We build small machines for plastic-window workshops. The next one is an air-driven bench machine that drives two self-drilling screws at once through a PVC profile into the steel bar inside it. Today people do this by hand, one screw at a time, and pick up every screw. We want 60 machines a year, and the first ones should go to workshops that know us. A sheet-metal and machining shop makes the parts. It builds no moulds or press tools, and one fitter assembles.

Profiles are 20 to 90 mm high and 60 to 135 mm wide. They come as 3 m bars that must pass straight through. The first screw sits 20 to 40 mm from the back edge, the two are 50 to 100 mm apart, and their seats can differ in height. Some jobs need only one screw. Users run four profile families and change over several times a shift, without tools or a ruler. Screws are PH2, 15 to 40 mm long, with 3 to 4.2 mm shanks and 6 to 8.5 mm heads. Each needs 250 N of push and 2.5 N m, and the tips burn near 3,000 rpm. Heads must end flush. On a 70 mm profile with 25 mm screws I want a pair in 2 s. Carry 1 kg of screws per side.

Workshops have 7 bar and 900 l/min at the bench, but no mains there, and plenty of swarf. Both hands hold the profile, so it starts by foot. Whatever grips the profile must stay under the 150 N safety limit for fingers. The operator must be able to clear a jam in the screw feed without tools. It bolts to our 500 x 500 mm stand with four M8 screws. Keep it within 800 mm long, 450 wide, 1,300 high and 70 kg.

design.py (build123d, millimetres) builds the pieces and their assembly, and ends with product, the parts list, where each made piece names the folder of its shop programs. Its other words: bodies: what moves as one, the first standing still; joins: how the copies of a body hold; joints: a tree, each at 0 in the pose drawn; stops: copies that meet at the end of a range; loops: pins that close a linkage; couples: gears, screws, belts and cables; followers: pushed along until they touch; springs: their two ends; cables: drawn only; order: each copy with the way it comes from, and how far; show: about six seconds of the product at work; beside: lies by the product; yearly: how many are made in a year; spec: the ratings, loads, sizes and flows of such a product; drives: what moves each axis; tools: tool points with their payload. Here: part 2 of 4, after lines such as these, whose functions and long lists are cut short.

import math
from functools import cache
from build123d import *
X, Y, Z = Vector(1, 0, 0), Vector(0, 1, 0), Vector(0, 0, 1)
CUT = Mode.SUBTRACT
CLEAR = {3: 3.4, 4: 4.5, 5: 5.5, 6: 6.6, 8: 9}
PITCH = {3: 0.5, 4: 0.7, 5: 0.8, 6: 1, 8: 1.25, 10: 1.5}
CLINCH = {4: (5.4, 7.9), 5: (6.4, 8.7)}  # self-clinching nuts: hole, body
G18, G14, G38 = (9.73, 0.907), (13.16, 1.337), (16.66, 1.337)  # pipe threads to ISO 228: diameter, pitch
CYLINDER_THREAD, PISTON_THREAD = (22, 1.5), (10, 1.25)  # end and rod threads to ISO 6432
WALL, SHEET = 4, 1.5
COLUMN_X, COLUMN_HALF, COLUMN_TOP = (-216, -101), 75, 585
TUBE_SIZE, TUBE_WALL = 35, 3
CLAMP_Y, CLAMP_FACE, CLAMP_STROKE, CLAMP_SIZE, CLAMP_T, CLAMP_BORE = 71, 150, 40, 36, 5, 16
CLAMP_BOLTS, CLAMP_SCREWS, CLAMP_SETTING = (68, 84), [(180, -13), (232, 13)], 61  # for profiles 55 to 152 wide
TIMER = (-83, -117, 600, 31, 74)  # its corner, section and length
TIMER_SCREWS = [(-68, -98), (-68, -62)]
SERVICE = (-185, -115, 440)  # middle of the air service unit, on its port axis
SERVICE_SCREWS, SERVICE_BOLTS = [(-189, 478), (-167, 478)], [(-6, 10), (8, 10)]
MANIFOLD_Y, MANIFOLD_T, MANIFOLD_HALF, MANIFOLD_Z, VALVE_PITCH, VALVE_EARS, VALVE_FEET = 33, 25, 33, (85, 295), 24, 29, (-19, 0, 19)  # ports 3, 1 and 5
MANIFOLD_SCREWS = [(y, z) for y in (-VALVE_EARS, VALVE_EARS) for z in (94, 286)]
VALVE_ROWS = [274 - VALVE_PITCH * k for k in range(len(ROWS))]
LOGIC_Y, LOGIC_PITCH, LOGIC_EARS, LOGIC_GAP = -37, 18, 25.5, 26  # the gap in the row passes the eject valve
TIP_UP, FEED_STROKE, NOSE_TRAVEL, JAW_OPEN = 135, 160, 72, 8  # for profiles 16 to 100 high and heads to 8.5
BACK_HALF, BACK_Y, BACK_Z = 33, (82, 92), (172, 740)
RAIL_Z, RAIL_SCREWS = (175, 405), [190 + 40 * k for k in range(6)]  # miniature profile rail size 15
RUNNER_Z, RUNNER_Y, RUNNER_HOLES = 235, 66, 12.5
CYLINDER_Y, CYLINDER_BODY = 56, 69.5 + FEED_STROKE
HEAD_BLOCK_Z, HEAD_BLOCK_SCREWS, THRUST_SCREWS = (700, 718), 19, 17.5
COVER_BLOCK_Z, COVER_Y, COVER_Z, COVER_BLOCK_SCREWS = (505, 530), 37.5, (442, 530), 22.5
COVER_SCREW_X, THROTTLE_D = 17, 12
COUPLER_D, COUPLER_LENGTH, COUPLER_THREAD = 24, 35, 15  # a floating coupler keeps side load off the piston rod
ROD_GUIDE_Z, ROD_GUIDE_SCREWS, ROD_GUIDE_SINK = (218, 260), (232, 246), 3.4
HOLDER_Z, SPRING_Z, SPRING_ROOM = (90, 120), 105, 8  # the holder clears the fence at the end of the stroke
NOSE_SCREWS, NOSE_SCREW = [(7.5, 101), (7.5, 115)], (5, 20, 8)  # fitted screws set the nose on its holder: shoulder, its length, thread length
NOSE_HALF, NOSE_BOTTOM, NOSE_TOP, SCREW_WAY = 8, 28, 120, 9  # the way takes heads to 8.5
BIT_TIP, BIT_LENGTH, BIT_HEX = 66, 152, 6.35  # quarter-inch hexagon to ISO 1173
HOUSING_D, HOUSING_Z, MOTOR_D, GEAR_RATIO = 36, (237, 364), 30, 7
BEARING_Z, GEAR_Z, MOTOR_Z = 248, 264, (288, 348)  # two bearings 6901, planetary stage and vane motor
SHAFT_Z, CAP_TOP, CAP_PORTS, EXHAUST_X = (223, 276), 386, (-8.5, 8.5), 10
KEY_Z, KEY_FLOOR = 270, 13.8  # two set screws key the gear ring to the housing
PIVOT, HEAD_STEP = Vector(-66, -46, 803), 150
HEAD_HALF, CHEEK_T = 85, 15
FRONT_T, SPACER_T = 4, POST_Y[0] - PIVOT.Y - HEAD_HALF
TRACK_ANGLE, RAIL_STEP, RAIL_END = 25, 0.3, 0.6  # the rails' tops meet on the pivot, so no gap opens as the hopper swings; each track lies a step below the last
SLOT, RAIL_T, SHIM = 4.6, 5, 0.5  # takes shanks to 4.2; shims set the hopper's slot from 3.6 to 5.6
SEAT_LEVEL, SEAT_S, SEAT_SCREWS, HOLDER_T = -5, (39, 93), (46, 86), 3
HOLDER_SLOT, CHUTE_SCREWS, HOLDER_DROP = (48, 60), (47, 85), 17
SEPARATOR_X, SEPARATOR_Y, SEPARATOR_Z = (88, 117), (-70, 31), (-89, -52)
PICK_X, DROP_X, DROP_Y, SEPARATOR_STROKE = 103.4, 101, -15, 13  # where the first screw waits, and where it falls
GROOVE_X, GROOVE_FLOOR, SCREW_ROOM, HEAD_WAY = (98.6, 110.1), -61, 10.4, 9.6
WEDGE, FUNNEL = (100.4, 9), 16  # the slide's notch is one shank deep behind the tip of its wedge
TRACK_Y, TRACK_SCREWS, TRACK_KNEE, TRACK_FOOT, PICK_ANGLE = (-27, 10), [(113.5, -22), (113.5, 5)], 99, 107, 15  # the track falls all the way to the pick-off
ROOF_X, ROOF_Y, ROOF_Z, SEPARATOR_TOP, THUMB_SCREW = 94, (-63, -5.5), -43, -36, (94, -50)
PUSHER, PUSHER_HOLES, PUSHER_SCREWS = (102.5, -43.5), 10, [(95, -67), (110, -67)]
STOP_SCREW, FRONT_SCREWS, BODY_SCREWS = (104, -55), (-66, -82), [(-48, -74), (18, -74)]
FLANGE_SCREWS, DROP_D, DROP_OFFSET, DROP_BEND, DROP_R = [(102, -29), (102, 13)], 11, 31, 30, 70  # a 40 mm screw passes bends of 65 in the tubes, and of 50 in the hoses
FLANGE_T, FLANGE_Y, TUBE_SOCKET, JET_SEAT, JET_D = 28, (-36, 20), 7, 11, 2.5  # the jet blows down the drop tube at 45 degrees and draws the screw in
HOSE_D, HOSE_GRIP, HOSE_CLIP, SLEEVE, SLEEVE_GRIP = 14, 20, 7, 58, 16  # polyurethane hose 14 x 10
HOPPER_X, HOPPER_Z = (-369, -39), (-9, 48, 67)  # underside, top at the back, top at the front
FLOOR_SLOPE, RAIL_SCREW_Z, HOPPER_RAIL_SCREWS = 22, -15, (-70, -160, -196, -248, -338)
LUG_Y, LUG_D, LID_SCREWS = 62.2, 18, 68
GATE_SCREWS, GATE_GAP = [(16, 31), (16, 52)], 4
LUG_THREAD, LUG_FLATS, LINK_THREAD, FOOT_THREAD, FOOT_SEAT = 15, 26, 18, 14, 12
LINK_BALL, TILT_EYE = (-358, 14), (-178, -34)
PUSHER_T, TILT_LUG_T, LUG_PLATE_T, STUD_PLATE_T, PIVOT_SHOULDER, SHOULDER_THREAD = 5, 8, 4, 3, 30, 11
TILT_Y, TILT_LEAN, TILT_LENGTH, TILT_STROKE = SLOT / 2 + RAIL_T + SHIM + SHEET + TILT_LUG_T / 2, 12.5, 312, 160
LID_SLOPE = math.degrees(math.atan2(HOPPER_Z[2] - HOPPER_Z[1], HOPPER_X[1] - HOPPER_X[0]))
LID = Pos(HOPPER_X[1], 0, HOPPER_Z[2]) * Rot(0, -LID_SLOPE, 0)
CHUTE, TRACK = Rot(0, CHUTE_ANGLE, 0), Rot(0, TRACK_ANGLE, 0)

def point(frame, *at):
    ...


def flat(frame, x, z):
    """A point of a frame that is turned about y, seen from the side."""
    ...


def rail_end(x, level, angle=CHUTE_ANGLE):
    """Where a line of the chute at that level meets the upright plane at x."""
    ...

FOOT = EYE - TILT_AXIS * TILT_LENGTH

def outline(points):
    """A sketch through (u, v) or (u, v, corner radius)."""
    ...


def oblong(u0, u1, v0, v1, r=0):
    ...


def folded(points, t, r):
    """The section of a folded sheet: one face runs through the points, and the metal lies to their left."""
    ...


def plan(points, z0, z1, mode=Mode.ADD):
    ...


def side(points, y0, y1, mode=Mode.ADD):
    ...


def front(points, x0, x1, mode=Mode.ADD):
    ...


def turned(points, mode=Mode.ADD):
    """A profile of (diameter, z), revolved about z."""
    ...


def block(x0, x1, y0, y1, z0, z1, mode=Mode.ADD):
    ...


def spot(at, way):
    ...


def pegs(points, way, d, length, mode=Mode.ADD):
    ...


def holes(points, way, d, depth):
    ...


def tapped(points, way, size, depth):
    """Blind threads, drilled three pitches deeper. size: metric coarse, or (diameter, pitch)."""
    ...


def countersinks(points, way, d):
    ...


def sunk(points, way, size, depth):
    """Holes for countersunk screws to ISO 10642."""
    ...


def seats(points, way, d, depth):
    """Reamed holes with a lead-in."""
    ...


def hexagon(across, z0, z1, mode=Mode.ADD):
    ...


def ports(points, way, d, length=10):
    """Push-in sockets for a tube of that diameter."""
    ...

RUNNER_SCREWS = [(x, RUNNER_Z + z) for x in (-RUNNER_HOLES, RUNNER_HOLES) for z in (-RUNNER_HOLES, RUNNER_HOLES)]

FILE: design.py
@cache
def make_front_plate():
    face = SEPARATOR_X[1]
    with BuildPart() as plate:
        front(oblong(1 - HEAD_HALF, HEAD_HALF - 1, SEPARATOR_Z[0], -52, 2), face, face + FRONT_T)
        holes([(face, s * (HEAD_HALF - CHEEK_T / 2), z) for s in (-1, 1) for z in FRONT_SCREWS] + [(face, y, z) for y, z in BODY_SCREWS], X, CLEAR[5], FRONT_T)
    return plate.part


SEAT_MIDDLE, SEAT_HALF, SEAT_T = sum(SEAT_S) / 2, (SEAT_S[1] - SEAT_S[0]) / 2, 5
RAIL_SIDE = SLOT / 2 + RAIL_T
FLOOR_SIDE = RAIL_SIDE + SHIM


@cache
def make_chute_seat():
    """Drawn about the chute's middle; it reaches toward -y."""
    with BuildPart() as seat:
        plan(oblong(-SEAT_HALF, SEAT_HALF, 1 - HEAD_HALF, -20, 1), 0, SEAT_T)
        sunk([(s - SEAT_MIDDLE, CHEEK_T / 2 - HEAD_HALF, SEAT_T) for s in SEAT_SCREWS], -Z, 4, SEAT_T)
        holes([(0, -y, 0) for y in HOLDER_SLOT], Z, 5, SEAT_T)
    return seat.part


@cache
def make_rail_holder():
    """Drawn about its outer corner; the long slot sets the gap between the rails."""
    t = HOLDER_T
    with BuildPart() as holder:
        front(folded([(0, -HOLDER_DROP - 8), (0, 0), (RAIL_SIDE + 3 - HEAD_HALF, 0)], t, t), -SEAT_HALF, SEAT_HALF)
        plan(oblong(-2.75, 2.75, RAIL_SIDE - HOLDER_SLOT[1] - 6, RAIL_SIDE - HOLDER_SLOT[0] + 6, 2.75), -t, 0, CUT)
        holes([(s - SEAT_MIDDLE, 0, -HOLDER_DROP) for s in CHUTE_SCREWS], -Y, CLEAR[4], t)
    return holder.part


HOLDER_TOP = SEAT_LEVEL + SEAT_T + HOLDER_T
RAIL_BOTTOM = HOLDER_TOP - HOLDER_DROP - 8


@cache
def make_chute_rail(stock=0):
    """Drawn along its top edge, about its middle plane. stock: what is left on that edge for grinding."""
    back, chute, end, top = TRACK.inverse(), TRACK.inverse() * CHUTE, SEPARATOR_X[0] - 0.3, stock - RAIL_STEP
    with BuildPart() as rail:
        side([(RAIL_END, top), (RAIL_END, -2 * RAIL_STEP), flat(chute, 17, RAIL_BOTTOM), flat(back, *rail_end(end - 10, RAIL_BOTTOM)), flat(back, *rail_end(end, RAIL_BOTTOM + 8)), flat(back, *rail_end(end, top, TRACK_ANGLE))], -RAIL_T / 2, RAIL_T / 2)
        holes([point(chute, s, -RAIL_T / 2, HOLDER_TOP - HOLDER_DROP) for s in CHUTE_SCREWS], Y, 4, RAIL_T)
    return rail.part


STRIP_T, STRIP_LEVEL = 8, HOLDER_TOP + HOLDER_DROP


@cache
def make_head_strip():
    """It runs on to the pick-off, so the heads meet no edge between the hopper and the slide."""
    low, high = GATE_GAP - RAIL_STEP, STRIP_LEVEL + 7
    knee = (low / math.cos(math.radians(TRACK_ANGLE)) - ROOF_Z) / math.tan(math.radians(TRACK_ANGLE))
    with BuildPart() as strip:
        side([(*flat(CHUTE, -2, high - 6), 2), flat(TRACK, -2, low + 5), (*flat(TRACK, 8, low), 5), (knee, ROOF_Z, 5), (TRACK_FOOT, ROOF_Z), (*rail_end(TRACK_FOOT, high), 1), flat(CHUTE, SEAT_S[0], high)], RAIL_SIDE - STRIP_T, RAIL_SIDE)
        holes([point(CHUTE, s, RAIL_SIDE, STRIP_LEVEL) for s in CHUTE_SCREWS], -Y, 5.5, STRIP_T)
    return strip.part


def screw_way(width, r, x):
    """The path of a screw through the separator: in from the chute, then across at x to the drop hole."""
    h, y = width / 2, DROP_Y
    return [(SEPARATOR_X[0] - 8, h), (x + h, h, r), (x + h, y - h, r), (x - h, y - h, r), (x - h, -h), (SEPARATOR_X[0] - 8, -h)]


@cache
def make_separator_body():
    low, high = SEPARATOR_Z
    with BuildPart() as body:
        block(*SEPARATOR_X, *SEPARATOR_Y, low, high)
        block(*GROOVE_X, *SEPARATOR_Y, GROOVE_FLOOR, high, CUT)
        plan(screw_way(SCREW_ROOM, SCREW_ROOM / 2, DROP_X), low, high, CUT)
        tapped([(x, y, high) for x, y in TRACK_SCREWS], -Z, 3, 9)
        tapped([(*THUMB_SCREW, high)], -Z, 4, 11)
        tapped([(x, y, low) for x, y in FLANGE_SCREWS], Z, 4, 9)
        tapped([(SEPARATOR_X[1], y, z) for y, z in BODY_SCREWS], -X, 5, 11)
        tapped([(x, SEPARATOR_Y[1], z) for x, z in PUSHER_SCREWS], -Y, 4, 9)
    return body.part


SLIDE_X, SLIDE_ENDS, SLIDE_TOP = (GROOVE_X[0] + 0.1, GROOVE_X[1] - 0.1), (-55, SEPARATOR_Y[1] - 2), SEPARATOR_Z[1] - 0.2
NOTCH_Y, NOTCH_BACK = DROP_Y + SEPARATOR_STROKE, PICK_X + SLOT / 2


@cache
def make_separator_slide(stock=0):
    """Its wedge parts the first screw from the queue, and its funnel centres the falling head. stock: what is left on its flanks for grinding."""
    (x0, x1), (near, far), top = (SLIDE_X[0] - stock, SLIDE_X[1] + stock), SLIDE_ENDS, SLIDE_TOP
    ahead, behind = NOTCH_Y - HEAD_WAY / 2, NOTCH_Y + HEAD_WAY / 2
    with BuildPart() as slide:
        block(x0, x1, near, far, GROOVE_FLOOR, top)
        block(x0, x1, far - 5, far, top, PUSHER[1] + 7)
        plan([(x0 - 8, ahead), (NOTCH_BACK, ahead, 2.6), (NOTCH_BACK, behind, 2.6), (WEDGE[0], behind), (SLIDE_X[0], WEDGE[1]), (x0 - 8, WEDGE[1])], GROOVE_FLOOR, top, CUT)
        countersinks([(DROP_X, NOTCH_Y, top)], -Z, FUNNEL)
        holes([(PUSHER[0], far - 5, PUSHER[1])], Y, CLEAR[3], 5)
    return slide.part


TRACK_MOUTH, TRACK_BEND = (rail_end(x, -2 * RAIL_STEP, TRACK_ANGLE) for x in (SEPARATOR_X[0], TRACK_KNEE))
TRACK_LEVEL = TRACK_BEND[1] - (TRACK_FOOT - TRACK_KNEE) * math.tan(math.radians(PICK_ANGLE))


@cache
def make_track_plate(stock=0):
    """stock: what is left on its underside for grinding."""
    (x0, x1), low, high, r = SEPARATOR_X, SEPARATOR_Z[1] - stock, TRACK_MOUTH[1], HEAD_WAY / 2
    with BuildPart() as track:
        side([(x0, low), (x1, low), (x1, TRACK_LEVEL), (TRACK_FOOT, TRACK_LEVEL, 10), (*TRACK_BEND, 10), TRACK_MOUTH], *TRACK_Y)
        plan(screw_way(SLOT, 2.2, PICK_X), low, high, CUT)
        plan([(x0, -SLOT / 2 - 0.5), (x0 + 2, -SLOT / 2), (x0 + 2, SLOT / 2), (x0, SLOT / 2 + 0.5)], low, high, CUT)
        plan(oblong(DROP_X - r, PICK_X + r, DROP_Y - r, r + 0.5 - SEPARATOR_STROKE, r), low, high, CUT)
        holes([(x, y, low) for x, y in TRACK_SCREWS], Z, CLEAR[3], high - low)
    return track.part


@cache
def make_separator_cover():
    """It bridges the slide, and its roof lies level with the head strip over the drop hole. It comes off by hand to clear a jam."""
    (x0, x1), (near, edge), low, foot = SEPARATOR_X, ROOF_Y, SEPARATOR_Z[1], TRACK_Y[0] - 0.2
    with BuildPart() as cover:
        front([(near, low), (foot, low), (foot, ROOF_Z), (edge - 1.5, ROOF_Z), (edge, ROOF_Z + 1.5), (edge, SEPARATOR_TOP), (near, SEPARATOR_TOP)], x0, x1)
        plan(oblong(x0 - 8, ROOF_X, foot, edge + 8, 4.2), low, SEPARATOR_TOP, CUT)
        holes([(*THUMB_SCREW, low)], Z, CLEAR[4], SEPARATOR_TOP - low)
    return cover.part


PUSHER_PATTERN = [(PUSHER[0] + x, PUSHER[1] + z) for x in (-PUSHER_HOLES, PUSHER_HOLES) for z in (-PUSHER_HOLES, PUSHER_HOLES)]


@cache
def make_pusher_plate():
    near = SEPARATOR_Y[1]
    with BuildPart() as plate:
        side(oblong(*SEPARATOR_X, -78, PUSHER[1] + 14.5, 1.5), near, near + PUSHER_T)
        holes([(PUSHER[0], near, PUSHER[1])], Y, 10, PUSHER_T)
        sunk([(x, near, z) for x, z in PUSHER_PATTERN], Y, 3, PUSHER_T)
        holes([(x, near, z) for x, z in PUSHER_SCREWS], Y, CLEAR[4], PUSHER_T)
    return plate.part


JET, JET_WAY = Vector(SEPARATOR_X[0] + 1 - JET_SEAT / 2, DROP_Y, SEPARATOR_Z[0] - JET_SEAT / 2), Vector(1, 0, -1).normalized()


@cache
def make_drop_flange():
    (x0, x1), high, low = SEPARATOR_X, SEPARATOR_Z[0], SEPARATOR_Z[0] - FLANGE_T
    back = x0 + 1 - JET_SEAT
    with BuildPart() as flange:
        side([(back, low, 2), (x1, low, 2), (x1, high), (x0 + 1, high), (back, high - JET_SEAT)], *FLANGE_Y)
        holes([(DROP_X, DROP_Y, high)], -Z, SCREW_WAY, FLANGE_T)
        countersinks([(DROP_X, DROP_Y, high)], -Z, 11)
        holes([(DROP_X, DROP_Y, low)], Z, DROP_D + 0.1, TUBE_SOCKET)
        holes([(x, y, high) for x, y in FLANGE_SCREWS], -Z, CLEAR[4], FLANGE_T)
        tapped([JET], JET_WAY, 5, 6)
        countersinks([JET + JET_WAY * (6 + 3 * PITCH[5])], JET_WAY, 5 - PITCH[5])
        holes([JET], JET_WAY, JET_D, (DROP_X - 2 - JET.X) * math.sqrt(2))
    return flange.part


DROP_SLANT = (DROP_OFFSET - 2 * DROP_R * (1 - math.cos(math.radians(DROP_BEND)))) / math.sin(math.radians(DROP_BEND))
DROP_LEGS, SHORT_DROP = (12, 31), 44
DROP_DEPTH = sum(DROP_LEGS) + 2 * DROP_R * math.sin(math.radians(DROP_BEND)) + DROP_SLANT * math.cos(math.radians(DROP_BEND))


@cache
def make_upper_drop_tube():
    corner = DROP_R * math.tan(math.radians(DROP_BEND / 2))
    with BuildPart() as tube:
        with BuildLine(Plane.XZ):
            FilletPolyline((0, 0), (0, -DROP_LEGS[0] - corner), (DROP_OFFSET, DROP_LEGS[1] + corner - DROP_DEPTH), (DROP_OFFSET, -DROP_DEPTH), radius=DROP_R)
        with BuildSketch():
            Circle(DROP_D / 2)
            Circle(SCREW_WAY / 2, mode=CUT)
        sweep()
    return tube.part


@cache
def make_lower_drop_tube():
    with BuildPart() as tube:
        turned(oblong(SCREW_WAY, DROP_D, -SHORT_DROP, 0))
    return tube.part


# Hoppers

LID_HOLES = [(-11, y, 0) for y in (-LID_SCREWS, LID_SCREWS)]


@cache
def make_hopper_front_wall():
    """The near side and the front, with a ledge for the lid."""
    (back, face), (low, rear, top), half, t = HOPPER_X, HOPPER_Z, HEAD_HALF, SHEET
    with BuildPart() as wall:
        plan(folded([(back, -half), (face, -half), (face, half)], t, t), low, top - 0.2)
        side([(back, rear), (face - 2 * t - 0.5, top - 0.2), (back, top - 0.2)], -half, t - half, CUT)
        block(face - t, face, 5 - half, half, top - 5, top, CUT)
        side(folded([(face, top - 5), (face, top), flat(LID, -20, 0)], t, t), 7 - half, half - 5)
        front([(-FLOOR_SIDE - 0.1, low), (FLOOR_SIDE + 0.1, low), (FLOOR_SIDE + 0.1, 0.3), (5.5, 0.3), (5.5, 9, 1.5), (-5.5, 9, 1.5), (-5.5, 0.3), (-FLOOR_SIDE - 0.1, 0.3)], face - t, face, CUT)
        holes([(face, y, 0) for y in (-LUG_Y, LUG_Y)], -X, CLEAR[8], t)
        holes([(face, y, z) for y, z in GATE_SCREWS], -X, CLEAR[5], t)
        holes([point(LID, *p) for p in LID_HOLES], point(LID, 0, 0, -1) - LID.position, CLINCH[4][0], t)
        holes([(LINK_BALL[0], -half, LINK_BALL[1])], Y, CLEAR[6], t)
    return wall.part


@cache
def make_hopper_rear_wall():
    """The far side and the back."""
    (back, face), (low, rear, top), half, t = HOPPER_X, HOPPER_Z, HEAD_HALF, SHEET
    with BuildPart() as wall:
        plan(folded([(face - t, half), (back, half), (back, t - half)], t, t), low, top)
        side([(back, rear), (back + 2 * t + 0.5, rear), (face, top - 0.1), (face, top), (back, top)], -half, half, CUT)
    return wall.part


FLOOR_HALF, HOPPER_MIDDLE = (HOPPER_X[1] - HOPPER_X[0]) / 2 - SHEET, sum(HOPPER_X) / 2
FLOOR_SCREWS = sorted({s * (x - HOPPER_MIDDLE) for x in HOPPER_RAIL_SCREWS for s in (-1, 1)})


@cache
def make_hopper_floor():
    """Drawn about the hopper's middle; it slopes up toward +y."""
    slope = math.radians(FLOOR_SLOPE)
    edge = HEAD_HALF - SHEET - SHEET * math.sin(slope)
    with BuildPart() as floor:
        front(folded([(edge, 0.5 + (edge - FLOOR_SIDE) * math.tan(slope)), (FLOOR_SIDE, 0.5), (FLOOR_SIDE, RAIL_SCREW_Z - 6)], SHEET, SHEET), -FLOOR_HALF, FLOOR_HALF)
        holes([(x, FLOOR_SIDE, RAIL_SCREW_Z) for x in FLOOR_SCREWS], Y, CLEAR[4], SHEET)
    return floor.part


@cache
def make_rail_shim():
    with BuildPart() as shim:
        side(oblong(0.5 - FLOOR_HALF, FLOOR_HALF - 0.5, RAIL_SCREW_Z - 6, -0.3, 1), RAIL_SIDE, FLOOR_SIDE)
        holes([(x, RAIL_SIDE, RAIL_SCREW_Z) for x in FLOOR_SCREWS], Y, CLEAR[4], SHIM)
    return shim.part


@cache
def make_lug_plate():
    """Backs the thin front wall behind a lug, under the floor; drawn about its middle plane."""
    inner, outer, t = LUG_Y - 22, HEAD_HALF - 2 * SHEET, LUG_PLATE_T
    under = [(y, (y - FLOOR_SIDE) * math.tan(math.radians(FLOOR_SLOPE)) - 2, 2) for y in (outer, inner)]
    with BuildPart() as plate:
        front([(inner, HOPPER_Z[0], 2), (outer, HOPPER_Z[0], 2), *under], -t / 2, t / 2)
        holes([(-t / 2, LUG_Y, 0)], X, CLEAR[8], t)
    return plate.part


@cache
def make_stud_plate():
    """Backs the thin side wall behind a ball stud."""
    with BuildPart() as plate:
        side(oblong(-8.5, 24, -20, 12, 2), 0, STUD_PLATE_T)
        holes([(0, 0, 0)], Y, CLEAR[6], STUD_PLATE_T)
    return plate.part


@cache
def make_hopper_rail(stock=0):
    back, low = HOPPER_X[0] + SHEET + 0.5, RAIL_SCREW_Z - 7
    with BuildPart() as rail:
        side([(back, stock), (back, low, 2), (-15, low), (-RAIL_END, -RAIL_STEP), (-RAIL_END, stock)], -RAIL_T / 2, RAIL_T / 2)
        holes([(x, -RAIL_T / 2, RAIL_SCREW_Z) for x in HOPPER_RAIL_SCREWS], Y, 4, RAIL_T)
    return rail.part


@cache
def make_hopper_gate():
    """Its lower edge lets only screws pass that hang by their heads."""
    face, (y, low), (_, high) = HOPPER_X[1], *GATE_SCREWS
    with BuildPart() as gate:
        front([(-7, GATE_GAP, 1), (7, GATE_GAP, 1), (7, low - 8, 1), (y + 7, low - 8, 6), (y + 7, high + 8, 6), (7, high + 8, 1), (7, high + 11, 1), (-7, high + 11, 1)], face, face + HOLDER_T)
        for _, z in GATE_SCREWS:
            front(oblong(y - 2.75, y + 2.75, z - 4.5, z + 4.5, 2.75), face, face + HOLDER_T, CUT)
    return gate.part


LUG_HALF = 6.5
LUG_PROFILE = [(0, 10), (LUG_D - 6, 10), (LUG_D, 7), (LUG_D, HOPPER_X[1] + 0.5), (LUG_D - 1, HOPPER_X[1]), (0, HOPPER_X[1])]


@cache
def make_hopper_lug():
    """Drawn along z, about its eye."""
    with BuildPart() as lug:
        turned(LUG_PROFILE)
        for s in (-1, 1):
            block(-10, 10, s * LUG_HALF, s * 10, 10 - LUG_FLATS, 10, CUT)
        seats([(0, LUG_HALF, 0)], -Y, 10, 2 * LUG_HALF)
        tapped([(0, 0, HOPPER_X[1])], Z, 8, LUG_THREAD)
    return lug.part


@cache
def make_hopper_lid():
    length = (HOPPER_X[1] - HOPPER_X[0]) / math.cos(math.radians(LID_SLOPE))
    with BuildPart() as lid:
        plan(oblong(-length, -3, -HEAD_HALF, HEAD_HALF, 3), 0, 3)
        holes(LID_HOLES, Z, CLEAR[4], 3)
    return lid.part


@cache
def make_tilt_lug():
    (x, z), (a, b) = TILT_EYE, sorted(HOPPER_RAIL_SCREWS[1:3])
    near = TILT_Y - TILT_LUG_T / 2
    with BuildPart() as lug:
        side([(a - 7, RAIL_SCREW_Z + 7, 2), (a - 7, RAIL_SCREW_Z - 5, 3), (x - 10, RAIL_SCREW_Z - 7, 3), (x - 9, z - 9, 8.5), (x + 9, z - 9, 8.5), (x + 10, RAIL_SCREW_Z - 7, 3), (b + 7, RAIL_SCREW_Z - 5, 3), (b + 7, RAIL_SCREW_Z + 7, 2)], near, near + TILT_LUG_T)
        holes([(x, near, z)], Y, 8, TILT_LUG_T)
        holes([(s, near, RAIL_SCREW_Z) for s in (a, b)], Y, CLEAR[4], TILT_LUG_T)
    return lug.part


BALL_REACH, LINK_LENGTH = 25, HEAD_STEP - 2 * 15


@cache
def make_link_rod():
    half = LINK_LENGTH / 2
    with BuildPart() as rod:
        turned([(0, -half), (4.6, -half), (6, 0.7 - half), (6, half - 0.7), (4.6, half), (0, half)])
    return rod.part


FOOT_NEAR, FOOT_FAR = FOOT.Y - 8.2 + COLUMN_HALF - WALL, COLUMN_HALF - WALL - FOOT.Y - 8.2
FOOT_PIN_PROFILE = [(0, FOOT_NEAR + 26), (7, FOOT_NEAR + 26), (7.96, FOOT_NEAR + 25.5), (7.96, FOOT_NEAR), (16, FOOT_NEAR), (16, 0.5), (15, 0), (0, 0)]


@cache
def make_foot_pin():
    with BuildPart() as pin:
        turned(FOOT_PIN_PROFILE)
        tapped([(0, 0, 0)], Z, 6, FOOT_THREAD)
    return pin.part


@cache
def make_foot_spacer():
    with BuildPart() as spacer:
        turned([(0, 0), (15, 0), (16, 0.5), (16, FOOT_FAR - 0.5), (15, FOOT_FAR), (0, FOOT_FAR)])
        tapped([(0, 0, 0)], Z, 6, FOOT_THREAD)
        seats([(0, 0, FOOT_FAR)], -Z, 8, FOOT_SEAT)
        holes([(0, 0, FOOT_FAR)], -Z, 7.8, FOOT_SEAT + 2)
    return spacer.part


# Coil springs, as fitted


def make_nose_spring():
    return make_ring(10.9, 12.5, ROD_GUIDE_Z[0] - SPRING_Z)


def make_jaw_spring():
    return make_ring(3, 4, 7.5)


def make_detent_spring():
    return make_ring(4.2, 5.6, 10.2)


# Standard parts

KEY = {3: 2.5, 4: 3, 5: 4, 6: 5, 8: 6}
NUTS = {4: (7, 3.2, 2.2), 5: (8, 4.7, 2.5), 6: (10, 5.2, 3.2), 8: (13, 6.8, 4), 10: (16, 8.4, 5)}  # across flats, height, height of the thin nut
WELD_NUTS = {6: (11, 5), 8: (14, 6.5)}  # DIN 929: across flats, height
WASHERS = {4: (4.3, 9, 0.8), 5: (5.3, 10, 1), 6: (6.4, 12, 1.6), 8: (8.4, 16, 1.6)}


def shank(d, length):
    return [(d, 0.12 * d - length), (0.76 * d, -length), (0, -length)]


@cache
def make_cap_screw(d, length):
    head = {3: 5.5, 4: 7, 5: 8.5, 6: 10, 8: 13}[d]
    with BuildPart() as screw:
        turned([(0, d), (0.9 * head, d), (head, 0.9 * d), (head, 0), (d, 0), *shank(d, length)])
        hexagon(KEY[d], 0.45 * d, d, CUT)
    return screw.part


@cache
def make_button_screw(d, length):
    head = {4: 7.6, 5: 9.5, 6: 10.5}[d]
    with BuildPart() as screw:
        turned([(0, 0.55 * d), (0.9 * d, 0.55 * d), (0.9 * head, 0.22 * d), (head, 0.08 * d), (head, 0), (d, 0), *shank(d, length)])
        hexagon(KEY[d - 1], 0.2 * d, d, CUT)
    return screw.part


@cache
def make_countersunk_screw(d, length):
    with BuildPart() as screw:
        turned([(0, 0), (2.24 * d, 0), (d, -0.62 * d), *shank(d, length)])
        hexagon(KEY.get(d - 1, 2), -0.45 * d, 0, CUT)
    return screw.part


@cache
def make_set_screw(d, length):
    with BuildPart() as screw:
        turned([(0, 0), (d, 0), *shank(d, length)])
        hexagon(d / 2, -0.5 * d, 0, CUT)
    return screw.part


@cache
def make_nut(d, thin=False):
    across, height = NUTS[d][0], NUTS[d][1 + thin]
    with BuildPart() as nut:
        hexagon(across, 0, height)
        holes([(0, 0, 0)], Z, d, height)
    return nut.part


@cache
def make_weld_nut(d):
    across, height = WELD_NUTS[d]
    with BuildPart() as nut:
        hexagon(across, 0, height)
        holes([(0, 0, 0)], Z, d, height)
    return nut.part


@cache
def make_ring(bore, outside, height):
    """A washer, bush, sleeve, bearing ring or coil spring as fitted."""
    with BuildPart() as ring:
        turned(oblong(bore, outside, 0, height))
    return ring.part


@cache
def make_pin(d, length):
    with BuildPart() as pin:
        turned([(0, 0), (d, 0), *shank(d, length)])
    return pin.part


@cache
def make_dowel(d, length):
    with BuildPart() as dowel:
        turned([(0, 0), (0.8 * d, 0), (d, 0.1 * d), (d, length - 0.1 * d), (0.8 * d, length), (0, length)])
    return dowel.part


@cache
def make_ball(d):
    with BuildPart() as ball:
        Sphere(d / 2)
    return ball.part


@cache
def make_o_ring(bore, cord):
    with BuildPart() as ring:
        Torus((bore + cord) / 2, cord / 2)
    return ring.part


@cache
def make_shoulder_screw(length):
    with BuildPart() as screw:
        turned([(0, 5.5), (12, 5.5), (13, 5), (13, 0), (7.97, 0), (7.97, -length), (6, -length), *shank(6, length + SHOULDER_THREAD)])
        hexagon(4, 2.5, 6, CUT)
    return screw.part


@cache
def make_nose_screw():
    d, shoulder, thread = NOSE_SCREW
    with BuildPart() as screw:
        turned([(0, 3.5), (7.4, 3.5), (8, 3.2), (8, 0), (d - 0.02, 0), (d - 0.02, -shoulder), (4, -shoulder), *shank(4, shoulder + thread)])
        hexagon(2.5, 1, 4, CUT)
    return screw.part


@cache
def make_knurled_screw(head, height, length):
    with BuildPart() as screw:
        turned([(0, height), (head - 1, height), (head, height - 0.5), (head, height - 3), (8, height - 3.5), (8, 0), (4, 0), *shank(4, length)])
    return screw.part


@cache
def make_clinch_nut(d):
    hole, body = CLINCH[d]
    with BuildPart() as nut:
        turned([(d, 2), (body, 2), (body, 0), (hole, 0), (hole, -0.9), (d, -0.9)])
    return nut.part


@cache
def make_flanged_bush():
    with BuildPart() as bush:
        turned([(8.05, 1), (15, 1), (15, 0), (10.04, 0), (10.04, -9), (8.05, -9)])
    return bush.part


@cache
def make_grommet(hole, wall):
    with BuildPart() as grommet:
        turned([(hole - 4, 1.5), (hole + 4, 1.5), (hole + 4, 0), (hole, 0), (hole, -wall), (hole + 4, -wall), (hole + 4, -wall - 1.5), (hole - 4, -wall - 1.5)])
    return grommet.part


@cache
def make_hose_sleeve():
    """As stretched over the drop tube and the end of the hose."""
    step = SLEEVE - SLEEVE_GRIP
    with BuildPart() as sleeve:
        turned([(HOSE_D, 0), (HOSE_D + 2.5, 0), (HOSE_D + 2.5, step), (HOSE_D + 1, step + 6), (HOSE_D + 1, SLEEVE), (DROP_D - 0.6, SLEEVE), (DROP_D - 0.6, step), (HOSE_D, step)])
    return sleeve.part


def make_hose_end():
    """The end of the feed hose, as stretched over the nose tube; drawn apart from the free hose."""
    return make_ring(DROP_D - 0.4, HOSE_D + 0.4, HOSE_GRIP)


@cache
def make_tube_plug():
    with BuildPart() as plug:
        side(oblong(0, TUBE_SIZE, 0, TUBE_SIZE, 4), -3, 0)
        side(oblong(TUBE_WALL, TUBE_SIZE - TUBE_WALL, TUBE_WALL, TUBE_SIZE - TUBE_WALL, 1), 0, 12)
        side(oblong(5, TUBE_SIZE - 5, 5, TUBE_SIZE - 5), 0, 12, CUT)
    return plug.part


# Bought units


@cache
def make_profile_rail():
    with BuildPart() as rail:
        block(-7.5, 7.5, BACK_Y[0] - 10, BACK_Y[0], *RAIL_Z)
        for s in (-1, 1):
            block(s * 6, s * 7.5, BACK_Y[0] - 8, BACK_Y[0] - 5.5, *RAIL_Z, CUT)
        holes([(0, BACK_Y[0], z) for z in RAIL_SCREWS], -Y, 4, 8)
    return rail.part


@cache
def make_rail_runner():
    ends = RUNNER_Z - 29.5, RUNNER_Z + 29.5
    with BuildPart() as runner:
        block(-16, 16, RUNNER_Y, BACK_Y[0] - 4, *ends)
        block(-7.53, 7.53, BACK_Y[0] - 10.03, BACK_Y[0], *ends, CUT)
        for s in (-1, 1):
            block(s * 6.03, s * 8, BACK_Y[0] - 7.97, BACK_Y[0] - 5.53, *ends)
        holes([(x, RUNNER_Y, z) for x, z in RUNNER_SCREWS], Y, 3, 5)
    return runner.part


FEED_CAP, FEED_ROD_END = 20, CYLINDER_BODY + 50
FEED_PORTS = (Vector(24, 0, -FEED_CAP / 2), Vector(COVER_BLOCK_SCREWS, 0, FEED_CAP / 2 - CYLINDER_BODY + 12))


@cache
def make_feed_cylinder():
    """ISO 6432, 25 bore, drawn about its rear shoulder."""
    body, cap, d = CYLINDER_BODY, FEED_CAP, CYLINDER_THREAD[0]
    with BuildPart() as barrel:
        turned([(0, 22), (d - 2, 22), (d, 21), (d, 0), (28, 0), (28, -cap), (26.5, -cap), (26.5, cap - body), (28, cap - body), (28, -body), (d, -body), (d, -body - 22), (10.1, -body - 22), (10.1, cap - body), (25, cap - body), (25, -cap), (0, -cap)])
        ports([FEED_PORTS[0] - X * 11], X, 6, 11)
        pegs([FEED_PORTS[0] - X * 6], -Y, 6, 10)  # needle of the throttle that meters the lift
        pegs([FEED_PORTS[1] - Vector(10, 0, 12)], X, 8, 10)
        pegs([FEED_PORTS[1]], -Z, 14, 17)
        holes([FEED_PORTS[1]], -Z, G18[0], 8)
    return barrel.part


@cache
def make_feed_piston():
    top, bottom = -FEED_CAP, FEED_CAP + FEED_STROKE - CYLINDER_BODY
    with BuildPart() as piston:
        turned([(0, top), (24.9, top), (24.9, bottom), (10, bottom), *shank(10, FEED_ROD_END)])
    return piston.part


@cache
def make_rod_coupler():
    """Drawn about its face on the feed block."""
    d, top = PISTON_THREAD[0], COUPLER_LENGTH
    with BuildPart() as coupler:
        turned([(0, top - 10), (COUPLER_D - 2, top - 10), (COUPLER_D, top - 11), (COUPLER_D, 7), (COUPLER_D - 2, 6), (d, 6), *shank(d, COUPLER_THREAD)])
        hexagon(NUTS[d][0], 0, 5)
        hexagon(NUTS[d][0], top - 10, top)
        holes([(0, 0, top)], -Z, d, COUPLER_THREAD + 1)
    return coupler.part


TILT_PORTS = [Vector(-28, 15, z) for z in (30, 217)]


@cache
def make_tilt_cylinder():
    """ISO 6432, 20 bore, drawn about its rear eye."""
    with BuildPart() as barrel:
        turned([(0, -10), (20, -10), (22, -9), (22, 14), (25, 14), (25, 36), (21.3, 36), (21.3, 208), (25, 208), (25, 226), (22, 226), (22, 248), (8.1, 248), (8.1, 208), (20, 208), (20, 36), (0, 36)])
        for s in (-1, 1):
            block(-12, 12, s * 8, s * 12, -10, 12, CUT)
        holes([(0, -8, 0)], Y, 8.02, 16)
        pegs([(-9, 0, p.Z) for p in TILT_PORTS], -X, 11, 27)
        ports([p - Y * 13 for p in TILT_PORTS], Y, 6, 13)
        holes([(0, 0, 36)], Z, 20, 172)
    return barrel.part


@cache
def make_tilt_piston():
    with BuildPart() as piston:
        turned([(0, 36), (19.9, 36), (19.9, 208 - TILT_STROKE), (8, 208 - TILT_STROKE), (8, TILT_LENGTH - 22), (0, TILT_LENGTH - 22)])
    return piston.part


@cache
def make_clevis():
    """DIN 71752 G8 x 16, drawn about its pin."""
    with BuildPart() as clevis:
        side([(-8, -24), (8, -24), (8, 8, 7.9), (-8, 8, 7.9)], -8, 8)
        pegs([(0, 0, -32)], Z, 14, 8)
        block(-8, 8, -4.15, 4.15, -16, 8, CUT)
        holes([(0, -8, 0)], Y, 8, 16)
        holes([(0, 0, -32)], Z, 8, 16)
    return clevis.part


@cache
def make_clevis_pin():
    with BuildPart() as pin:
        turned([(0, 2), (12, 2), (12, 0), (7.96, 0), (7.96, -16.15), (6, -16.15), (6, -16.9), (7.96, -16.9), (7.96, -18.5), (7, -19), (0, -19)])
    return pin.part


@cache
def make_e_clip():
    with BuildPart() as clip:
        turned(oblong(6, 12, 0, 0.7))
        block(0, 7, -2.6, 2.6, 0, 0.7, CUT)
    return clip.part


@cache
def make_ball_stud():
    """DIN 71802, 10 ball, M6, drawn about the ball."""
    with BuildPart() as stud:
        turned([(0, 0), (5, 0), (5, -8), (9, -8), (9, -11), (6, -11), *shank(6, 21)])
        Sphere(5)
    return stud.part


@cache
def make_ball_socket():
    with BuildPart() as socket:
        Sphere(8)
        pegs([(0, 0, 0)], X, 10, BALL_REACH)
        block(-9, 8, -9, 9, -9, -4, CUT)
        Sphere(5.04, mode=CUT)
        holes([(BALL_REACH, 0, 0)], -X, 6, 13)
    return socket.part


PUSHER_BODY, PUSHER_PORT = 33.5, Vector(0, -24, -24)


@cache
def make_pusher_cylinder():
    """Compact cylinder, 16 bore, drawn about its front face; the rod points to +z."""
    with BuildPart() as body:
        plan(oblong(-14.5, 14.5, -14.5, 14.5, 2), -PUSHER_BODY, 0)
        for s in (-1, 1):
            block(-3, 3, s * 11.5, s * 15, -PUSHER_BODY, 0, CUT)
        holes([(0, 0, -7)], -Z, 16, 22)
        holes([(0, 0, 0)], -Z, 8.1, 7)
        holes([p.position for p in GridLocations(2 * PUSHER_HOLES, 2 * PUSHER_HOLES, 2, 2)], -Z, 3, 8)
        pegs([PUSHER_PORT + Y * 5], -X, 6, 14)  # needle of the one-way throttle that meters the push
        ports([PUSHER_PORT + Y * 13], -Y, 6, 13)
    return body.part


@cache
def make_pusher_piston():
    with BuildPart() as piston:
        turned([(3, 7), (8, 7), (8, -22), (15.9, -22), (15.9, -29), (0, -29), (0, -1), (3, -1)])
    return piston.part


CLAMP_BODY = (23, 92.5)


@cache
def make_clamp_cylinder():
    """Guided compact cylinder, drawn about the face of its pad."""
    (x0, x1), half = CLAMP_BODY, CLAMP_SIZE / 2
    with BuildPart() as body:
        front(oblong(-half, half, -half, half, 2), x0, x1)
        holes([(x0 + 12, 0, 0)], X, CLAMP_BORE, CLAMP_STROKE + 10)
        holes([(x0, 0, 0)], X, 8.1, 12)
        holes([(x0, y, 13) for y in (-7, 7)], X, 4.06, 62)
        holes([(x - CLAMP_FACE, y, half) for x, y in CLAMP_SCREWS], -Z, CLEAR[4], CLAMP_SIZE)
        ports([(x, half - 0.5, 0) for x in (x0 + 18, x1 - 22)], Y, 6)
    return body.part


@cache
def make_clamp_piston():
    with BuildPart() as piston:
        front(oblong(-18, 18, -12, 18, 3), 12, 20)
        pegs([(20, 0, 0)], X, 8, CLAMP_STROKE + 15)
        pegs([(CLAMP_STROKE + 35, 0, 0)], X, CLAMP_BORE - 0.1, 10)
        pegs([(20, y, 13) for y in (-7, 7)], X, 4, 60)
        holes([(12, y, 0) for y in (-10, 10)], X, 4, 8)
    return piston.part


@cache
def make_motor_stator():
    low, high = MOTOR_Z
    with BuildPart() as stator:
        pegs([(0, 0, low)], Z, MOTOR_D - 0.03, high - low)
        holes([(1.5, 0, low + 10)], Z, 24, high - low - 20)
        holes([(0, 0, low)], Z, 7.05, high - low - 7)
        holes([(0, 0, high)], -Z, 8, 6)
        block(-8, 0, -4, 4, high - 6, high - 1.5, CUT)
        holes([(-8, 0, high - 1.5)], -Z, 7, 9)
        holes([(EXHAUST_X, 0, high)], -Z, 7, 10)
    return stator.part


@cache
def make_motor_rotor():
    low, high = MOTOR_Z
    with BuildPart() as rotor:
        turned([(0, high - 7.5), (7, high - 7.5), (7, high - 10.2), (20.9, high - 10.2), (20.9, low + 10.2), (7, low + 10.2), (7, low - 1), (4.5, low - 1), (4.5, low - 9), (0, low - 9)])
        with Locations((0, 0, (low + high) / 2)), PolarLocations(7.6, 5):
            Box(6, 1.6, high - low - 24, mode=CUT)
    return rotor.part

@cache
def make_motor_vane():
    low, high = MOTOR_Z
    with BuildPart() as vane:
        block(4.6, 10.4, -0.8, 0.8, low + 12, high - 12)
    return vane.part


@cache
def make_gear_ring():
    with BuildPart() as ring:
        turned([(21, GEAR_Z), (MOTOR_D - 0.03, GEAR_Z), (MOTOR_D - 0.03, MOTOR_Z[0]), (25.4, MOTOR_Z[0]), (25.4, GEAR_Z + 1), (21, GEAR_Z + 1)])
        for s in (-1, 1):
            block(-1.55, 1.55, s * KEY_FLOOR, s * MOTOR_D, GEAR_Z, KEY_Z + 4, CUT)
    return ring.part


@cache
def make_planet_carrier():
    with BuildPart() as carrier:
        pegs([(0, 0, GEAR_Z + 1.2)], Z, 25.2, MOTOR_Z[0] - GEAR_Z - 2.6)
        plan(oblong(-3.52, 3.52, -5.1, 5.1), GEAR_Z, SHAFT_Z[1] + 0.5, CUT)
        holes([(0, 0, MOTOR_Z[0])], -Z, 4.7, 9.5)
    return carrier.part


BIT_SEAT = BIT_TIP + BIT_LENGTH


@cache
def make_bit_holder():
    with BuildPart() as holder:
        turned([(0, SHAFT_Z[0] + 10), (8, SHAFT_Z[0] + 10), (8, SHAFT_Z[0]), (12, SHAFT_Z[0]), (12, BIT_SEAT - 25), (0, BIT_SEAT - 25)])
        hexagon(BIT_HEX + 0.05, BIT_SEAT - 25, BIT_SEAT, CUT)
        holes([(0, 0, BIT_SEAT)], Z, 6, 3)
    return holder.part


@cache
def make_bit():
    with BuildPart() as bit:
        turned([(0, BIT_TIP), (1.5, BIT_TIP), (6, BIT_TIP + 7), (6, BIT_SEAT - 25), (0, BIT_SEAT - 25)])
        hexagon(BIT_HEX, BIT_SEAT - 25, BIT_SEAT)
        turned(oblong(4.7, 8, BIT_SEAT - 12, BIT_SEAT - 7.5), CUT)
    return bit.part


@cache
def make_push_fitting():
    with BuildPart() as fitting:
        turned([(8, -7), (G14[0], -7), (G14[0], 0), (16, 0), (16, 18), (14, 18), (14, 22), (10.2, 22), (10.2, 6), (8, 6)])
        hexagon(6, -7, -6, CUT)
    return fitting.part


@cache
def make_blow_elbow():
    with BuildPart() as elbow:
        turned([(0, 14), (8, 14, 2), (8, 0), (5, 0), (5, -4), (0, -4)])
        ports([(0, 0, 9)], X, 6, 16)
        holes([(0, 0, -4)], Z, 2.5, 13)
        holes([(0, 0, 9)], X, 2.5, 4)
    return elbow.part


@cache
def make_silencer():
    with BuildPart() as silencer:
        turned([(9, -7), (G14[0], -7), (G14[0], 0), (16, 0), (16, 4), (14, 4), (12, 22), (0, 22), (0, 19), (9, 19)])
        for way in (X, Y):
            holes([Z * 12 - way * 8], way, 5, 16)  # its pores
    return silencer.part


@cache
def make_zone_fitting():
    with BuildPart() as fitting:
        turned([(4, -9), (G38[0], -9), (G38[0], 0), (19, 0), (19, 6), (11, 6), (11, 14), (6.2, 14), (6.2, 2), (4, 2)])
    return fitting.part


TRIP_HEAD, TRIP_TIP = 20, -31


@cache
def make_trip_valve():
    with BuildPart() as valve:
        turned([(0, TRIP_HEAD), (14, TRIP_HEAD), (14, 0), (10, 0), (10, -11), (8.6, -11), (8.6, -25), (4.1, -25), (4.1, -20), (6.1, -20), (6.1, -14), (0, -14)])
        holes([(x, 0, TRIP_HEAD) for x in (-3.2, 3.2)], -Z, 4.2, 10)
    return valve.part


@cache
def make_trip_plunger():
    with BuildPart() as plunger:
        turned([(0, TRIP_TIP), (4, TRIP_TIP), (4, -20), (6, -20), (6, -17), (0, -17)])
    return plunger.part


THROTTLE_SEAT = HEAD_BLOCK_Z[0] + FEED_PORTS[1].Z - COVER_BLOCK_Z[1]


@cache
def make_throttle():
    """Drawn about the top of the cover block. It is screwed into the elbow on the cylinder's front port; its setting sleeve and socket stand free above the block."""
    d, seat = THROTTLE_D, THROTTLE_SEAT
    with BuildPart() as valve:
        turned([(6.2, 36), (10, 36), (10, 26), (d + 2, 26), (d + 2, 12), (d, 12), (d, seat), (G18[0], seat), (G18[0], seat - 6), (4, seat - 6), (4, 28), (6.2, 28)])
        hexagon(d, 2, 9)
        holes([(0, 0, 2)], Z, 4, 7)
    return valve.part


@cache
def make_manifold():
    """Drawn about its foot. Galleries 3 and 5 lead to the silencers; gallery 1 is parted, so the two feed valves have their own pressure."""
    t, (low, high), parting = MANIFOLD_T, MANIFOLD_Z, VALVE_ROWS[-2] + VALVE_PITCH / 2
    with BuildPart() as manifold:
        block(-t, 0, -MANIFOLD_HALF, MANIFOLD_HALF, low, high)
        for z, way in ((low, Z), (high, -Z)):
            holes([(-t / 2, 0, z)], way, 12, abs(z - parting) - 4)
            holes([(-t / 2, 0, z)], way, G38[0], 12)
        holes([(-t / 2, y, low) for y in VALVE_FEET[::2]], Z, 10, high - low - 10)
        holes([(-t / 2, y, low) for y in VALVE_FEET[::2]], Z, G14[0], 10)
        holes([(-t, y, z) for y in VALVE_FEET for z in VALVE_ROWS], X, 6.5, t / 2)
        holes([(-t, y, z) for y in (-VALVE_EARS, VALVE_EARS) for z in VALVE_ROWS], X, 3, 9)
        holes([(0, y, z) for y, z in MANIFOLD_SCREWS], -X, 4, 9)
    return manifold.part


VALVE_TOP, VALVE_EAR_T, GASKET, GASKET_SEAT = 30, 5, oblong(-25, 25, -6, 6, 5), 0.8
VALVE_PORTS = {  # push-in sockets: place and tube size; a port that feeds two tubes has a twin socket
    "Motor valve": {"pilot": (-18, 0, 4), "motor": (4, 0, 10)},
    "Reload valve": {"pilot": (-18, 0, 4), "pusher": (0, 0, 6), "blow": (11, 0, 6)},
    "Hopper valve": {"pilot": (-18, 0, 4), "lift": (0, 0, 6), "lower": (12, 0, 6)},
    "Clamp valve": {"pedal": (-19, 0, 4), "open": (-6, 0, 6), "shut": (6, 0, 6), "top": (19, 0, 4)},
    "Feed valve": {"pilot": (-19, -5, 4), "motor": (-19, 5, 4), "up": (-4, 0, 6), "down": (8, 0, 6), "check": (18, 0, 4)},
}
LOGIC_EAR_T = 4
LOGIC_PORTS = {
    "Shuttle valve": {"first": (-14, 0, 4), "second": (14, 0, 4), "out": (0, 0, 4)},
    "Oscillator": {"in": (-14, 0, 4), "out": (0, 0, 4)},
    "Check valve": {"out": (-14, 0, 6), "in": (14, 0, 6), "pilot": (0, 0, 4)},
    "Distributor": {name: (8.6 * (k // 2 - 2), 8.6 * (k % 2 - 0.5), 4) for k, name in enumerate(("pedal", "inlet", "eject", "top", "inner timer", "inner depth", "outer timer", "outer depth", "reset"))},
    "Load timer": {"supply": (-17, 0, 4), "signal": (-8, 0, 4), "set": (1, -4.3, 4), "reload": (1, 4.3, 4)},
    "Memory valve": {"early": (-15, -4.3, 4), "load": (-15, 4.3, 4), "late": (0, -4.3, 4), "set": (0, 4.3, 4), "feed": (15, -4.3, 4), "depth": (15, 4.3, 4)},
    "Delay valve": {"early": (-17, 0, 4), "late": (-8, 0, 4), "start": (1, 0, 4)},
    "Signal tee": {"pedal": (-15, 0, 4), "timer": (-5, 0, 4), "clamp": (5, 0, 4), "selector": (15, 0, 4)},
}
TIMED = ("Oscillator", "Load timer", "Delay valve")


@cache
def make_valve(kind):
    """Drawn about its face on the manifold."""
    with BuildPart() as valve:
        plan(oblong(-24, 24, -11, 11, 2), 0, VALVE_TOP - 10)
        plan(oblong(-MANIFOLD_HALF, MANIFOLD_HALF, -8, 8, 2), 0, VALVE_EAR_T)
        holes([(x, 0, 0) for x in (-VALVE_EARS, VALVE_EARS)], Z, CLEAR[3], VALVE_EAR_T)
        plan(GASKET, 0, GASKET_SEAT, CUT)
        holes([(x, 0, 0) for x in VALVE_FEET], Z, 6.5, 8)
        for x, y, d in VALVE_PORTS[kind].values():
            ports([(x, y, VALVE_TOP - 10)], Z, d)
    return valve.part


@cache
def make_valve_gasket():
    """Squeezed by a fifth in the valve's foot."""
    with BuildPart() as gasket:
        plan(oblong(-24.5, 24.5, -5.5, 5.5, 4.5), 0, 1)
        holes([(x, 0, 0) for x in VALVE_FEET], Z, 6.5, 1)
    return gasket.part


@cache
def make_logic_element(kind):
    """Drawn about its face on the valve plate; the timed ones have a setting knob."""
    top = VALVE_TOP - 10
    with BuildPart() as element:
        plan(oblong(-22, 22, -8.6, 8.6, 1), 0, top)
        plan(oblong(-LOGIC_EARS - 3.5, LOGIC_EARS + 3.5, -5, 5, 2), 0, LOGIC_EAR_T)
        holes([(x, 0, 0) for x in (-LOGIC_EARS, LOGIC_EARS)], Z, CLEAR[3], LOGIC_EAR_T)
        for x, y, d in LOGIC_PORTS[kind].values():
            ports([(x, y, top)], Z, d)
        if kind in TIMED:
            pegs([(14, 0, top)], Z, 14, 12)
    return element.part


DUMP_PORTS = {"inlet": (Vector(-2, -34, 32), -Y, 10), "pilot": (Vector(-22, 14, 32), -X, 4), "hold": (Vector(-22, -14, 12), -X, 4), "regulator": (Vector(-22, 12, 12), -X, 6)}


@cache
def make_dump_valve():
    with BuildPart() as valve:
        pegs([(0, 0, -9)], Z, G38[0], 9)
        plan(oblong(-12, 12, -24, 24, 3), 0, 42)
        for at, way, d in DUMP_PORTS.values():
            ports([at - way * 10], way, d)
        pegs([(0, 8, 42)], Z, 18, 20)  # its silencer
        holes([(0, 0, -9)], Z, 10, 20)
    return valve.part


PANEL_VALVES = {"Eject valve": (16, 3, 4), "Stop valve": (22, 2, 4), "Reset valve": (22, 2, 4), "Selector": (22, 3, 4), "Feed regulator": (22, 2, 6)}  # thread, sockets, their tube


def back_sockets(kind):
    d, count, size = PANEL_VALVES[kind]
    return [p.position - Z * 30 for p in PolarLocations((d - size) / 2 - 2.3, count).local_locations]


@cache
def make_panel_valve(kind):
    """Drawn about the panel's face; its sockets are in its back."""
    d, _, size = PANEL_VALVES[kind]
    with BuildPart() as valve:
        turned([(8.1, 3), (d + 3, 3), (d + 4, 2), (d + 4, 0), (d, 0), (d, -14), (d - 2, -14), (d - 2, -30), (0, -30), (0, -10), (10.1, -10), (10.1, -3), (8.1, -3)])
        holes(back_sockets(kind), Z, size + 0.2, 8)
    return valve.part


def stem(d, low, high):
    """A head of that diameter, with the stem that keeps it in its panel valve."""
    return [(0, high), (d, high, 3), (d, low), (8, low), (8, -3), (10, -3), (10, -6), (0, -6)]


@cache
def make_stop_button():
    with BuildPart() as button:
        turned(stem(36, 9, 20))
    return button.part


@cache
def make_reset_button():
    with BuildPart() as button:
        turned(stem(22, 7, 13))
    return button.part


@cache
def make_panel_knob():
    with BuildPart() as knob:
        turned(stem(24, 3.2, 11))
        plan(oblong(-12, 12, -3, 3, 2.5), 11, 21)
    return knob.part


@cache
def make_eject_lever():
    way = Vector(92, 0, 10).normalized()
    with BuildPart() as lever:
        turned(stem(15, 3.2, 18))
        pegs([(0, 0, 12)], way, 6, 88)
        pegs([Vector(0, 0, 12) + way * 12], way, 10, 48)
        with Locations(Vector(0, 0, 12) + way * 90):
            Sphere(10)
    return lever.part


@cache
def make_panel_nut(d):
    with BuildPart() as nut:
        hexagon(d + 5, 0, 4)
        holes([(0, 0, 0)], Z, d, 4)
    return nut.part


@cache
def make_lock_lever(length=30):
    with BuildPart() as lever:
        turned([(0, 30), (18, 30, 4), (19, 10), (13.5, 8), (13.5, 0), (8, 0), *shank(8, length)])
        side([(0, 16), (30, 22, 10), (63, 28, 3), (63, 36, 3), (0, 28)], -5, 5)
    return lever.part


@cache
def make_shift_handle():
    """DIN 39, 20 across."""
    with BuildPart() as handle:
        turned([(0, 64), (16, 64, 7), (21, 44, 40), (9, 20, 20), (13, 14), (13, 0), (8, 0), *shank(8, 13)])
        hexagon(4, 60, 64, CUT)
    return handle.part


TIMER_PORTS = [Vector(20, 0, 18), Vector(11, 0, 9)]


@cache
def make_run_on_timer():
    size, length = TIMER[3:]
    with BuildPart() as timer:
        side(oblong(0, size, 0, size, 2), 3, length)
        side(oblong(3, size - 3, 9, size - 3, 2), 3, length - 4, CUT)
        holes([(x - TIMER[0], y - TIMER[1], 0) for x, y in TIMER_SCREWS], Z, 4, 8)
    return timer.part


@cache
def make_timer_cover():
    with BuildPart() as cover:
        side(oblong(0, TIMER[3], 0, TIMER[3], 2), 0, 3)
        holes(TIMER_PORTS, Y, 6.2, 3)
    return cover.part


FILTER_X, OILER_X = -35, 38
OILER_PORT, DRY_PORT = Vector(82, 0, -12), Vector(0, -18, 36)


@cache
def make_service_unit():
    """Filter-regulator, branch block and oiler, G1/4."""
    with BuildPart() as unit:
        for x in (FILTER_X, OILER_X):
            plan(oblong(x - 20, x + 20, -20, 20, 5), -20, 16)
            pegs([(x, 0, -20)], -Z, 39, 12)
        with Locations((FILTER_X, 0, 26)):
            Cone(18, 15, 20)
        pegs([(OILER_X, 0, 16)], Z, 34, 6)
        plan(oblong(-15, 18, -15, 20, 2), -16, 16)
        for x in (-13, 15):
            plan(oblong(x - 2, x + 2, -21, 20, 1), -22, 26)
        pegs([(0, 0, 16)], Z, 12, 27)
        ports([DRY_PORT + Y * 18], -Y, 4, 18)
        pegs([(OILER_X + 20, 0, 0)], X, 15, OILER_PORT.X - OILER_X - 20)
        ports([OILER_PORT + Z * 19], -Z, 10, 19)
        holes([(FILTER_X - 20, 0, 0)], X, G14[0], 10)
        holes([(x, -15, z) for x, z in SERVICE_BOLTS], Y, CLEAR[4], 35)
    return unit.part


@cache
def make_regulator_knob():
    with BuildPart() as knob:
        turned([(0, 0), (31, 0), (29, 40, 3), (0, 40)])
        holes([p.position + Z * 8 for p in PolarLocations(16, 12)], Z, 4, 32)
    return knob.part


@cache
def make_bowl():
    with BuildPart() as bowl:
        turned([(36, 0), (35, -58, 10), (10, -58), (10, -68), (0, -68), (0, -55), (30, -55, 8), (31, 0)])
    return bowl.part


@cache
def make_sight_dome():
    with BuildPart() as dome:
        turned([(0, 0), (15, 0), (14, 17, 3), (7, 17), (7, 21), (0, 21)])
    return dome.part


@cache
def make_gauge():
    with BuildPart() as gauge:
        turned([(0, 0), (14, 0), (14, 3), (41, 3, 2), (41, 24), (36, 24), (36, 21), (0, 21)])
    return gauge.part


@cache
def make_gauge_dial():
    with BuildPart() as dial:
        pegs([(0, 0, 0)], Z, 36, 1.5)
        with Locations((0, 0, 1.5)), PolarLocations(15, 11, -45, 270, endpoint=True):
            Box(3.5, 0.6, 0.6, mode=CUT)
        plan([(1.5, 1), (1, 1.5), (-10, -10)], 1.5, 2)
    return dial.part


@cache
def make_service_bracket():
    wall = -COLUMN_HALF - SERVICE[1]
    with BuildPart() as bracket:
        side(oblong(-13, 29, 8, 50, 2), wall - 3, wall)
        block(-13, 17, 20, wall - 3, 4, 24)
        holes([(x, 20, z) for x, z in SERVICE_BOLTS], Y, 4, 12)
        holes([(x - SERVICE[0], wall, z - SERVICE[2]) for x, z in SERVICE_SCREWS], -Y, CLEAR[4], 3)
    return bracket.part


@cache
def make_inlet_nipple():
    with BuildPart() as nipple:
        turned([(7.2, -8), (G14[0], -8), (G14[0], 0), (12, 0), (12, 11), (9.5, 12), (9.5, 15), (12, 16), (12, 19), (10, 20), (10, 26), (7.2, 26)])
        hexagon(17, 0, 6)
        holes([(0, 0, 0)], Z, 7.2, 6)
    return nipple.part


PEDAL_ROWS = [(0, 38, 84), (88, 38, 88), (142, 58, 124), (190, 58, 128)]  # along, half width, height
PEDAL_PORTS, PEDAL_PIVOT = [Vector(-10, y, 28) for y in (-5, 5)], Vector(70, 0, 30)


def pedal_body(wall, mode):
    rows = [(x + wall * (1 if k == 0 else k == len(PEDAL_ROWS) - 1), half - wall, high - wall) for k, (x, half, high) in enumerate(PEDAL_ROWS)]
    loft([Plane.YZ.offset(x) * outline([(-half, 4 - wall), (half, 4 - wall), (half, high, 8 - wall), (-half, high, 8 - wall)]) for x, half, high in rows], ruled=True, mode=mode)


@cache
def make_pedal_hood():
    with BuildPart() as hood:
        pedal_body(0, Mode.ADD)
        pedal_body(3, CUT)
        front(oblong(-12, 12, 4, 36), 0, 3, CUT)
    return hood.part


@cache
def make_pedal_valve():
    with BuildPart() as valve:
        plan([(x, s * half) for s in (-1, 1) for x, half, _ in PEDAL_ROWS[::s]], 0, 4)
        block(3, 56, -28, 28, 4, 44)
        block(0, 3, -12, 12, 4, 36)
        ports([p + X * 10 for p in PEDAL_PORTS], -X, 4.5)
        for s in (-1, 1):
            block(56, 78, s * 24, s * 30, 4, 38)
        holes([PEDAL_PIVOT - Y * 30], Y, 6.1, 60)
    return valve.part


@cache
def make_pedal_treadle():
    with BuildPart() as treadle:
        side([(62, 24, 3), (62, 36, 3), (180, 30, 2), (180, 24, 2)], -23.7, 23.7)
        plan(oblong(115, 180, -36, 36, 6), 24, 29)
        pegs([PEDAL_PIVOT - Y * 30], Y, 6, 60)
    return treadle.part


# Assembly. Screws on the slides, spindles, separators and hoppers, the two that guide the clamp's bracket, and the end threads of the feed cylinders, are set with medium threadlocker.

places, bodies, joins, order, fasteners = {}, {"frame": []}, [], [], {}
joints, stops, followers, springs, drives, couples, tools = [], [], [], [], [], [], []
STANDARDS = {"Cap screw": "ISO4762", "Button screw": "ISO7380", "Countersunk screw": "ISO10642", "Set screw": "ISO4026", "Nut": "ISO4032", "Thin nut": "ISO4035", "Washer": "ISO7089"}


class Bench:
    """A group that is built aside. It places copies in its own frame and notes the steps."""

    def __init__(self, name, frame=Location(), body="frame"):
        self.name, self.frame, self.body, self.steps = name, frame, body, []

    def at(self, *p):
        return point(self.frame, *p)

    def way(self, v):
        return self.at(*v) - self.frame.position

    def copy(self, piece, at=Location(), body=None):
        places.setdefault(piece, []).append(self.frame * at)
        name = f"{piece}-{len(places[piece])}"
        bodies.setdefault(body or self.body, []).append(name)
        return name

    def step(self, copies, way=None, travel=40):
        """way: where the copies come from, or a list of moves from their place outward."""
        if isinstance(way, list):
            self.steps.append({"put": copies, "path": [self.way(move) for move in way]})
        else:
            self.steps.append({"put": copies, "from": self.way(way), "travel": travel} if way else {"put": copies})
        return copies

    def put(self, piece, at=Location(), way=None, travel=40, body=None):
        return self.step([self.copy(piece, at, body)], way, travel)[0]

    def each(self, piece, points, way, travel=30, body=None, path=None):
        """Round pieces that come along their own axis."""
        return self.step([self.copy(piece, spot(p, way), body) for p in points], path or way, travel)

    def fit(self, kind, size, points, way, body=None, path=None):
        """Standard fasteners; size is the thread, or thread and length."""
        text = "M{}x{}".format(*size) if isinstance(size, tuple) else f"M{size}"
        fasteners[f"{kind} {text}"] = {"bought": f"{STANDARDS[kind]} {text}", "finish": "zinc steel"}
        return self.each(f"{kind} {text}", points, way, size[1] + 4 if isinstance(size, tuple) else 14, body, path)

    def take(self, group, way=None, travel=40):
        order.append({"group": group.name, "steps": group.steps})
        self.step(["@" + group.name], way, travel)


def join(how, first, others):
    joins.extend([other, first, how] for other in others)


def joint(name, kind, on, at, axis, moves=None, **more):
    joints.append({"name": name, "type": kind, "on": on, "moves": moves or name, "at": at, "axis": axis, **more})


def stop(name, at, first, second):
    stops.append({"joint": name, "at": at, "between": [first, second]})


def drive(name, by, rated, peak, speed):
    drives.append({"joint": name, "by": by, "rated": rated, "peak": peak, "speed": speed})


def trip_valve(bench, name, at, tripped_by):
    plunger = f"{name} plunger"
    valve = bench.step([bench.copy("Trip valve", at), bench.copy("Trip plunger", at, plunger)], Z, 35)
    joint(plunger, "slide", bench.body, bench.at(*at.position), Z, range=[0, 3])
    stop(plunger, 0, *valve)
    stop(plunger, 3, *valve)
    followers.append({"joint": plunger, "between": [valve[1], tripped_by], "toward": -1})  # its spring is inside the valve


def panel_valve(bench, name, valve, head, at, wall):
    way, d = point(at, 0, 0, 1) - at.position, PANEL_VALVES[valve][0]
    pair = bench.step([bench.copy(valve, at), bench.copy(head, at, name)], way, 40)
    bench.each(f"Panel nut M{d}", [at.position - way * wall], -way, 30)
    return pair
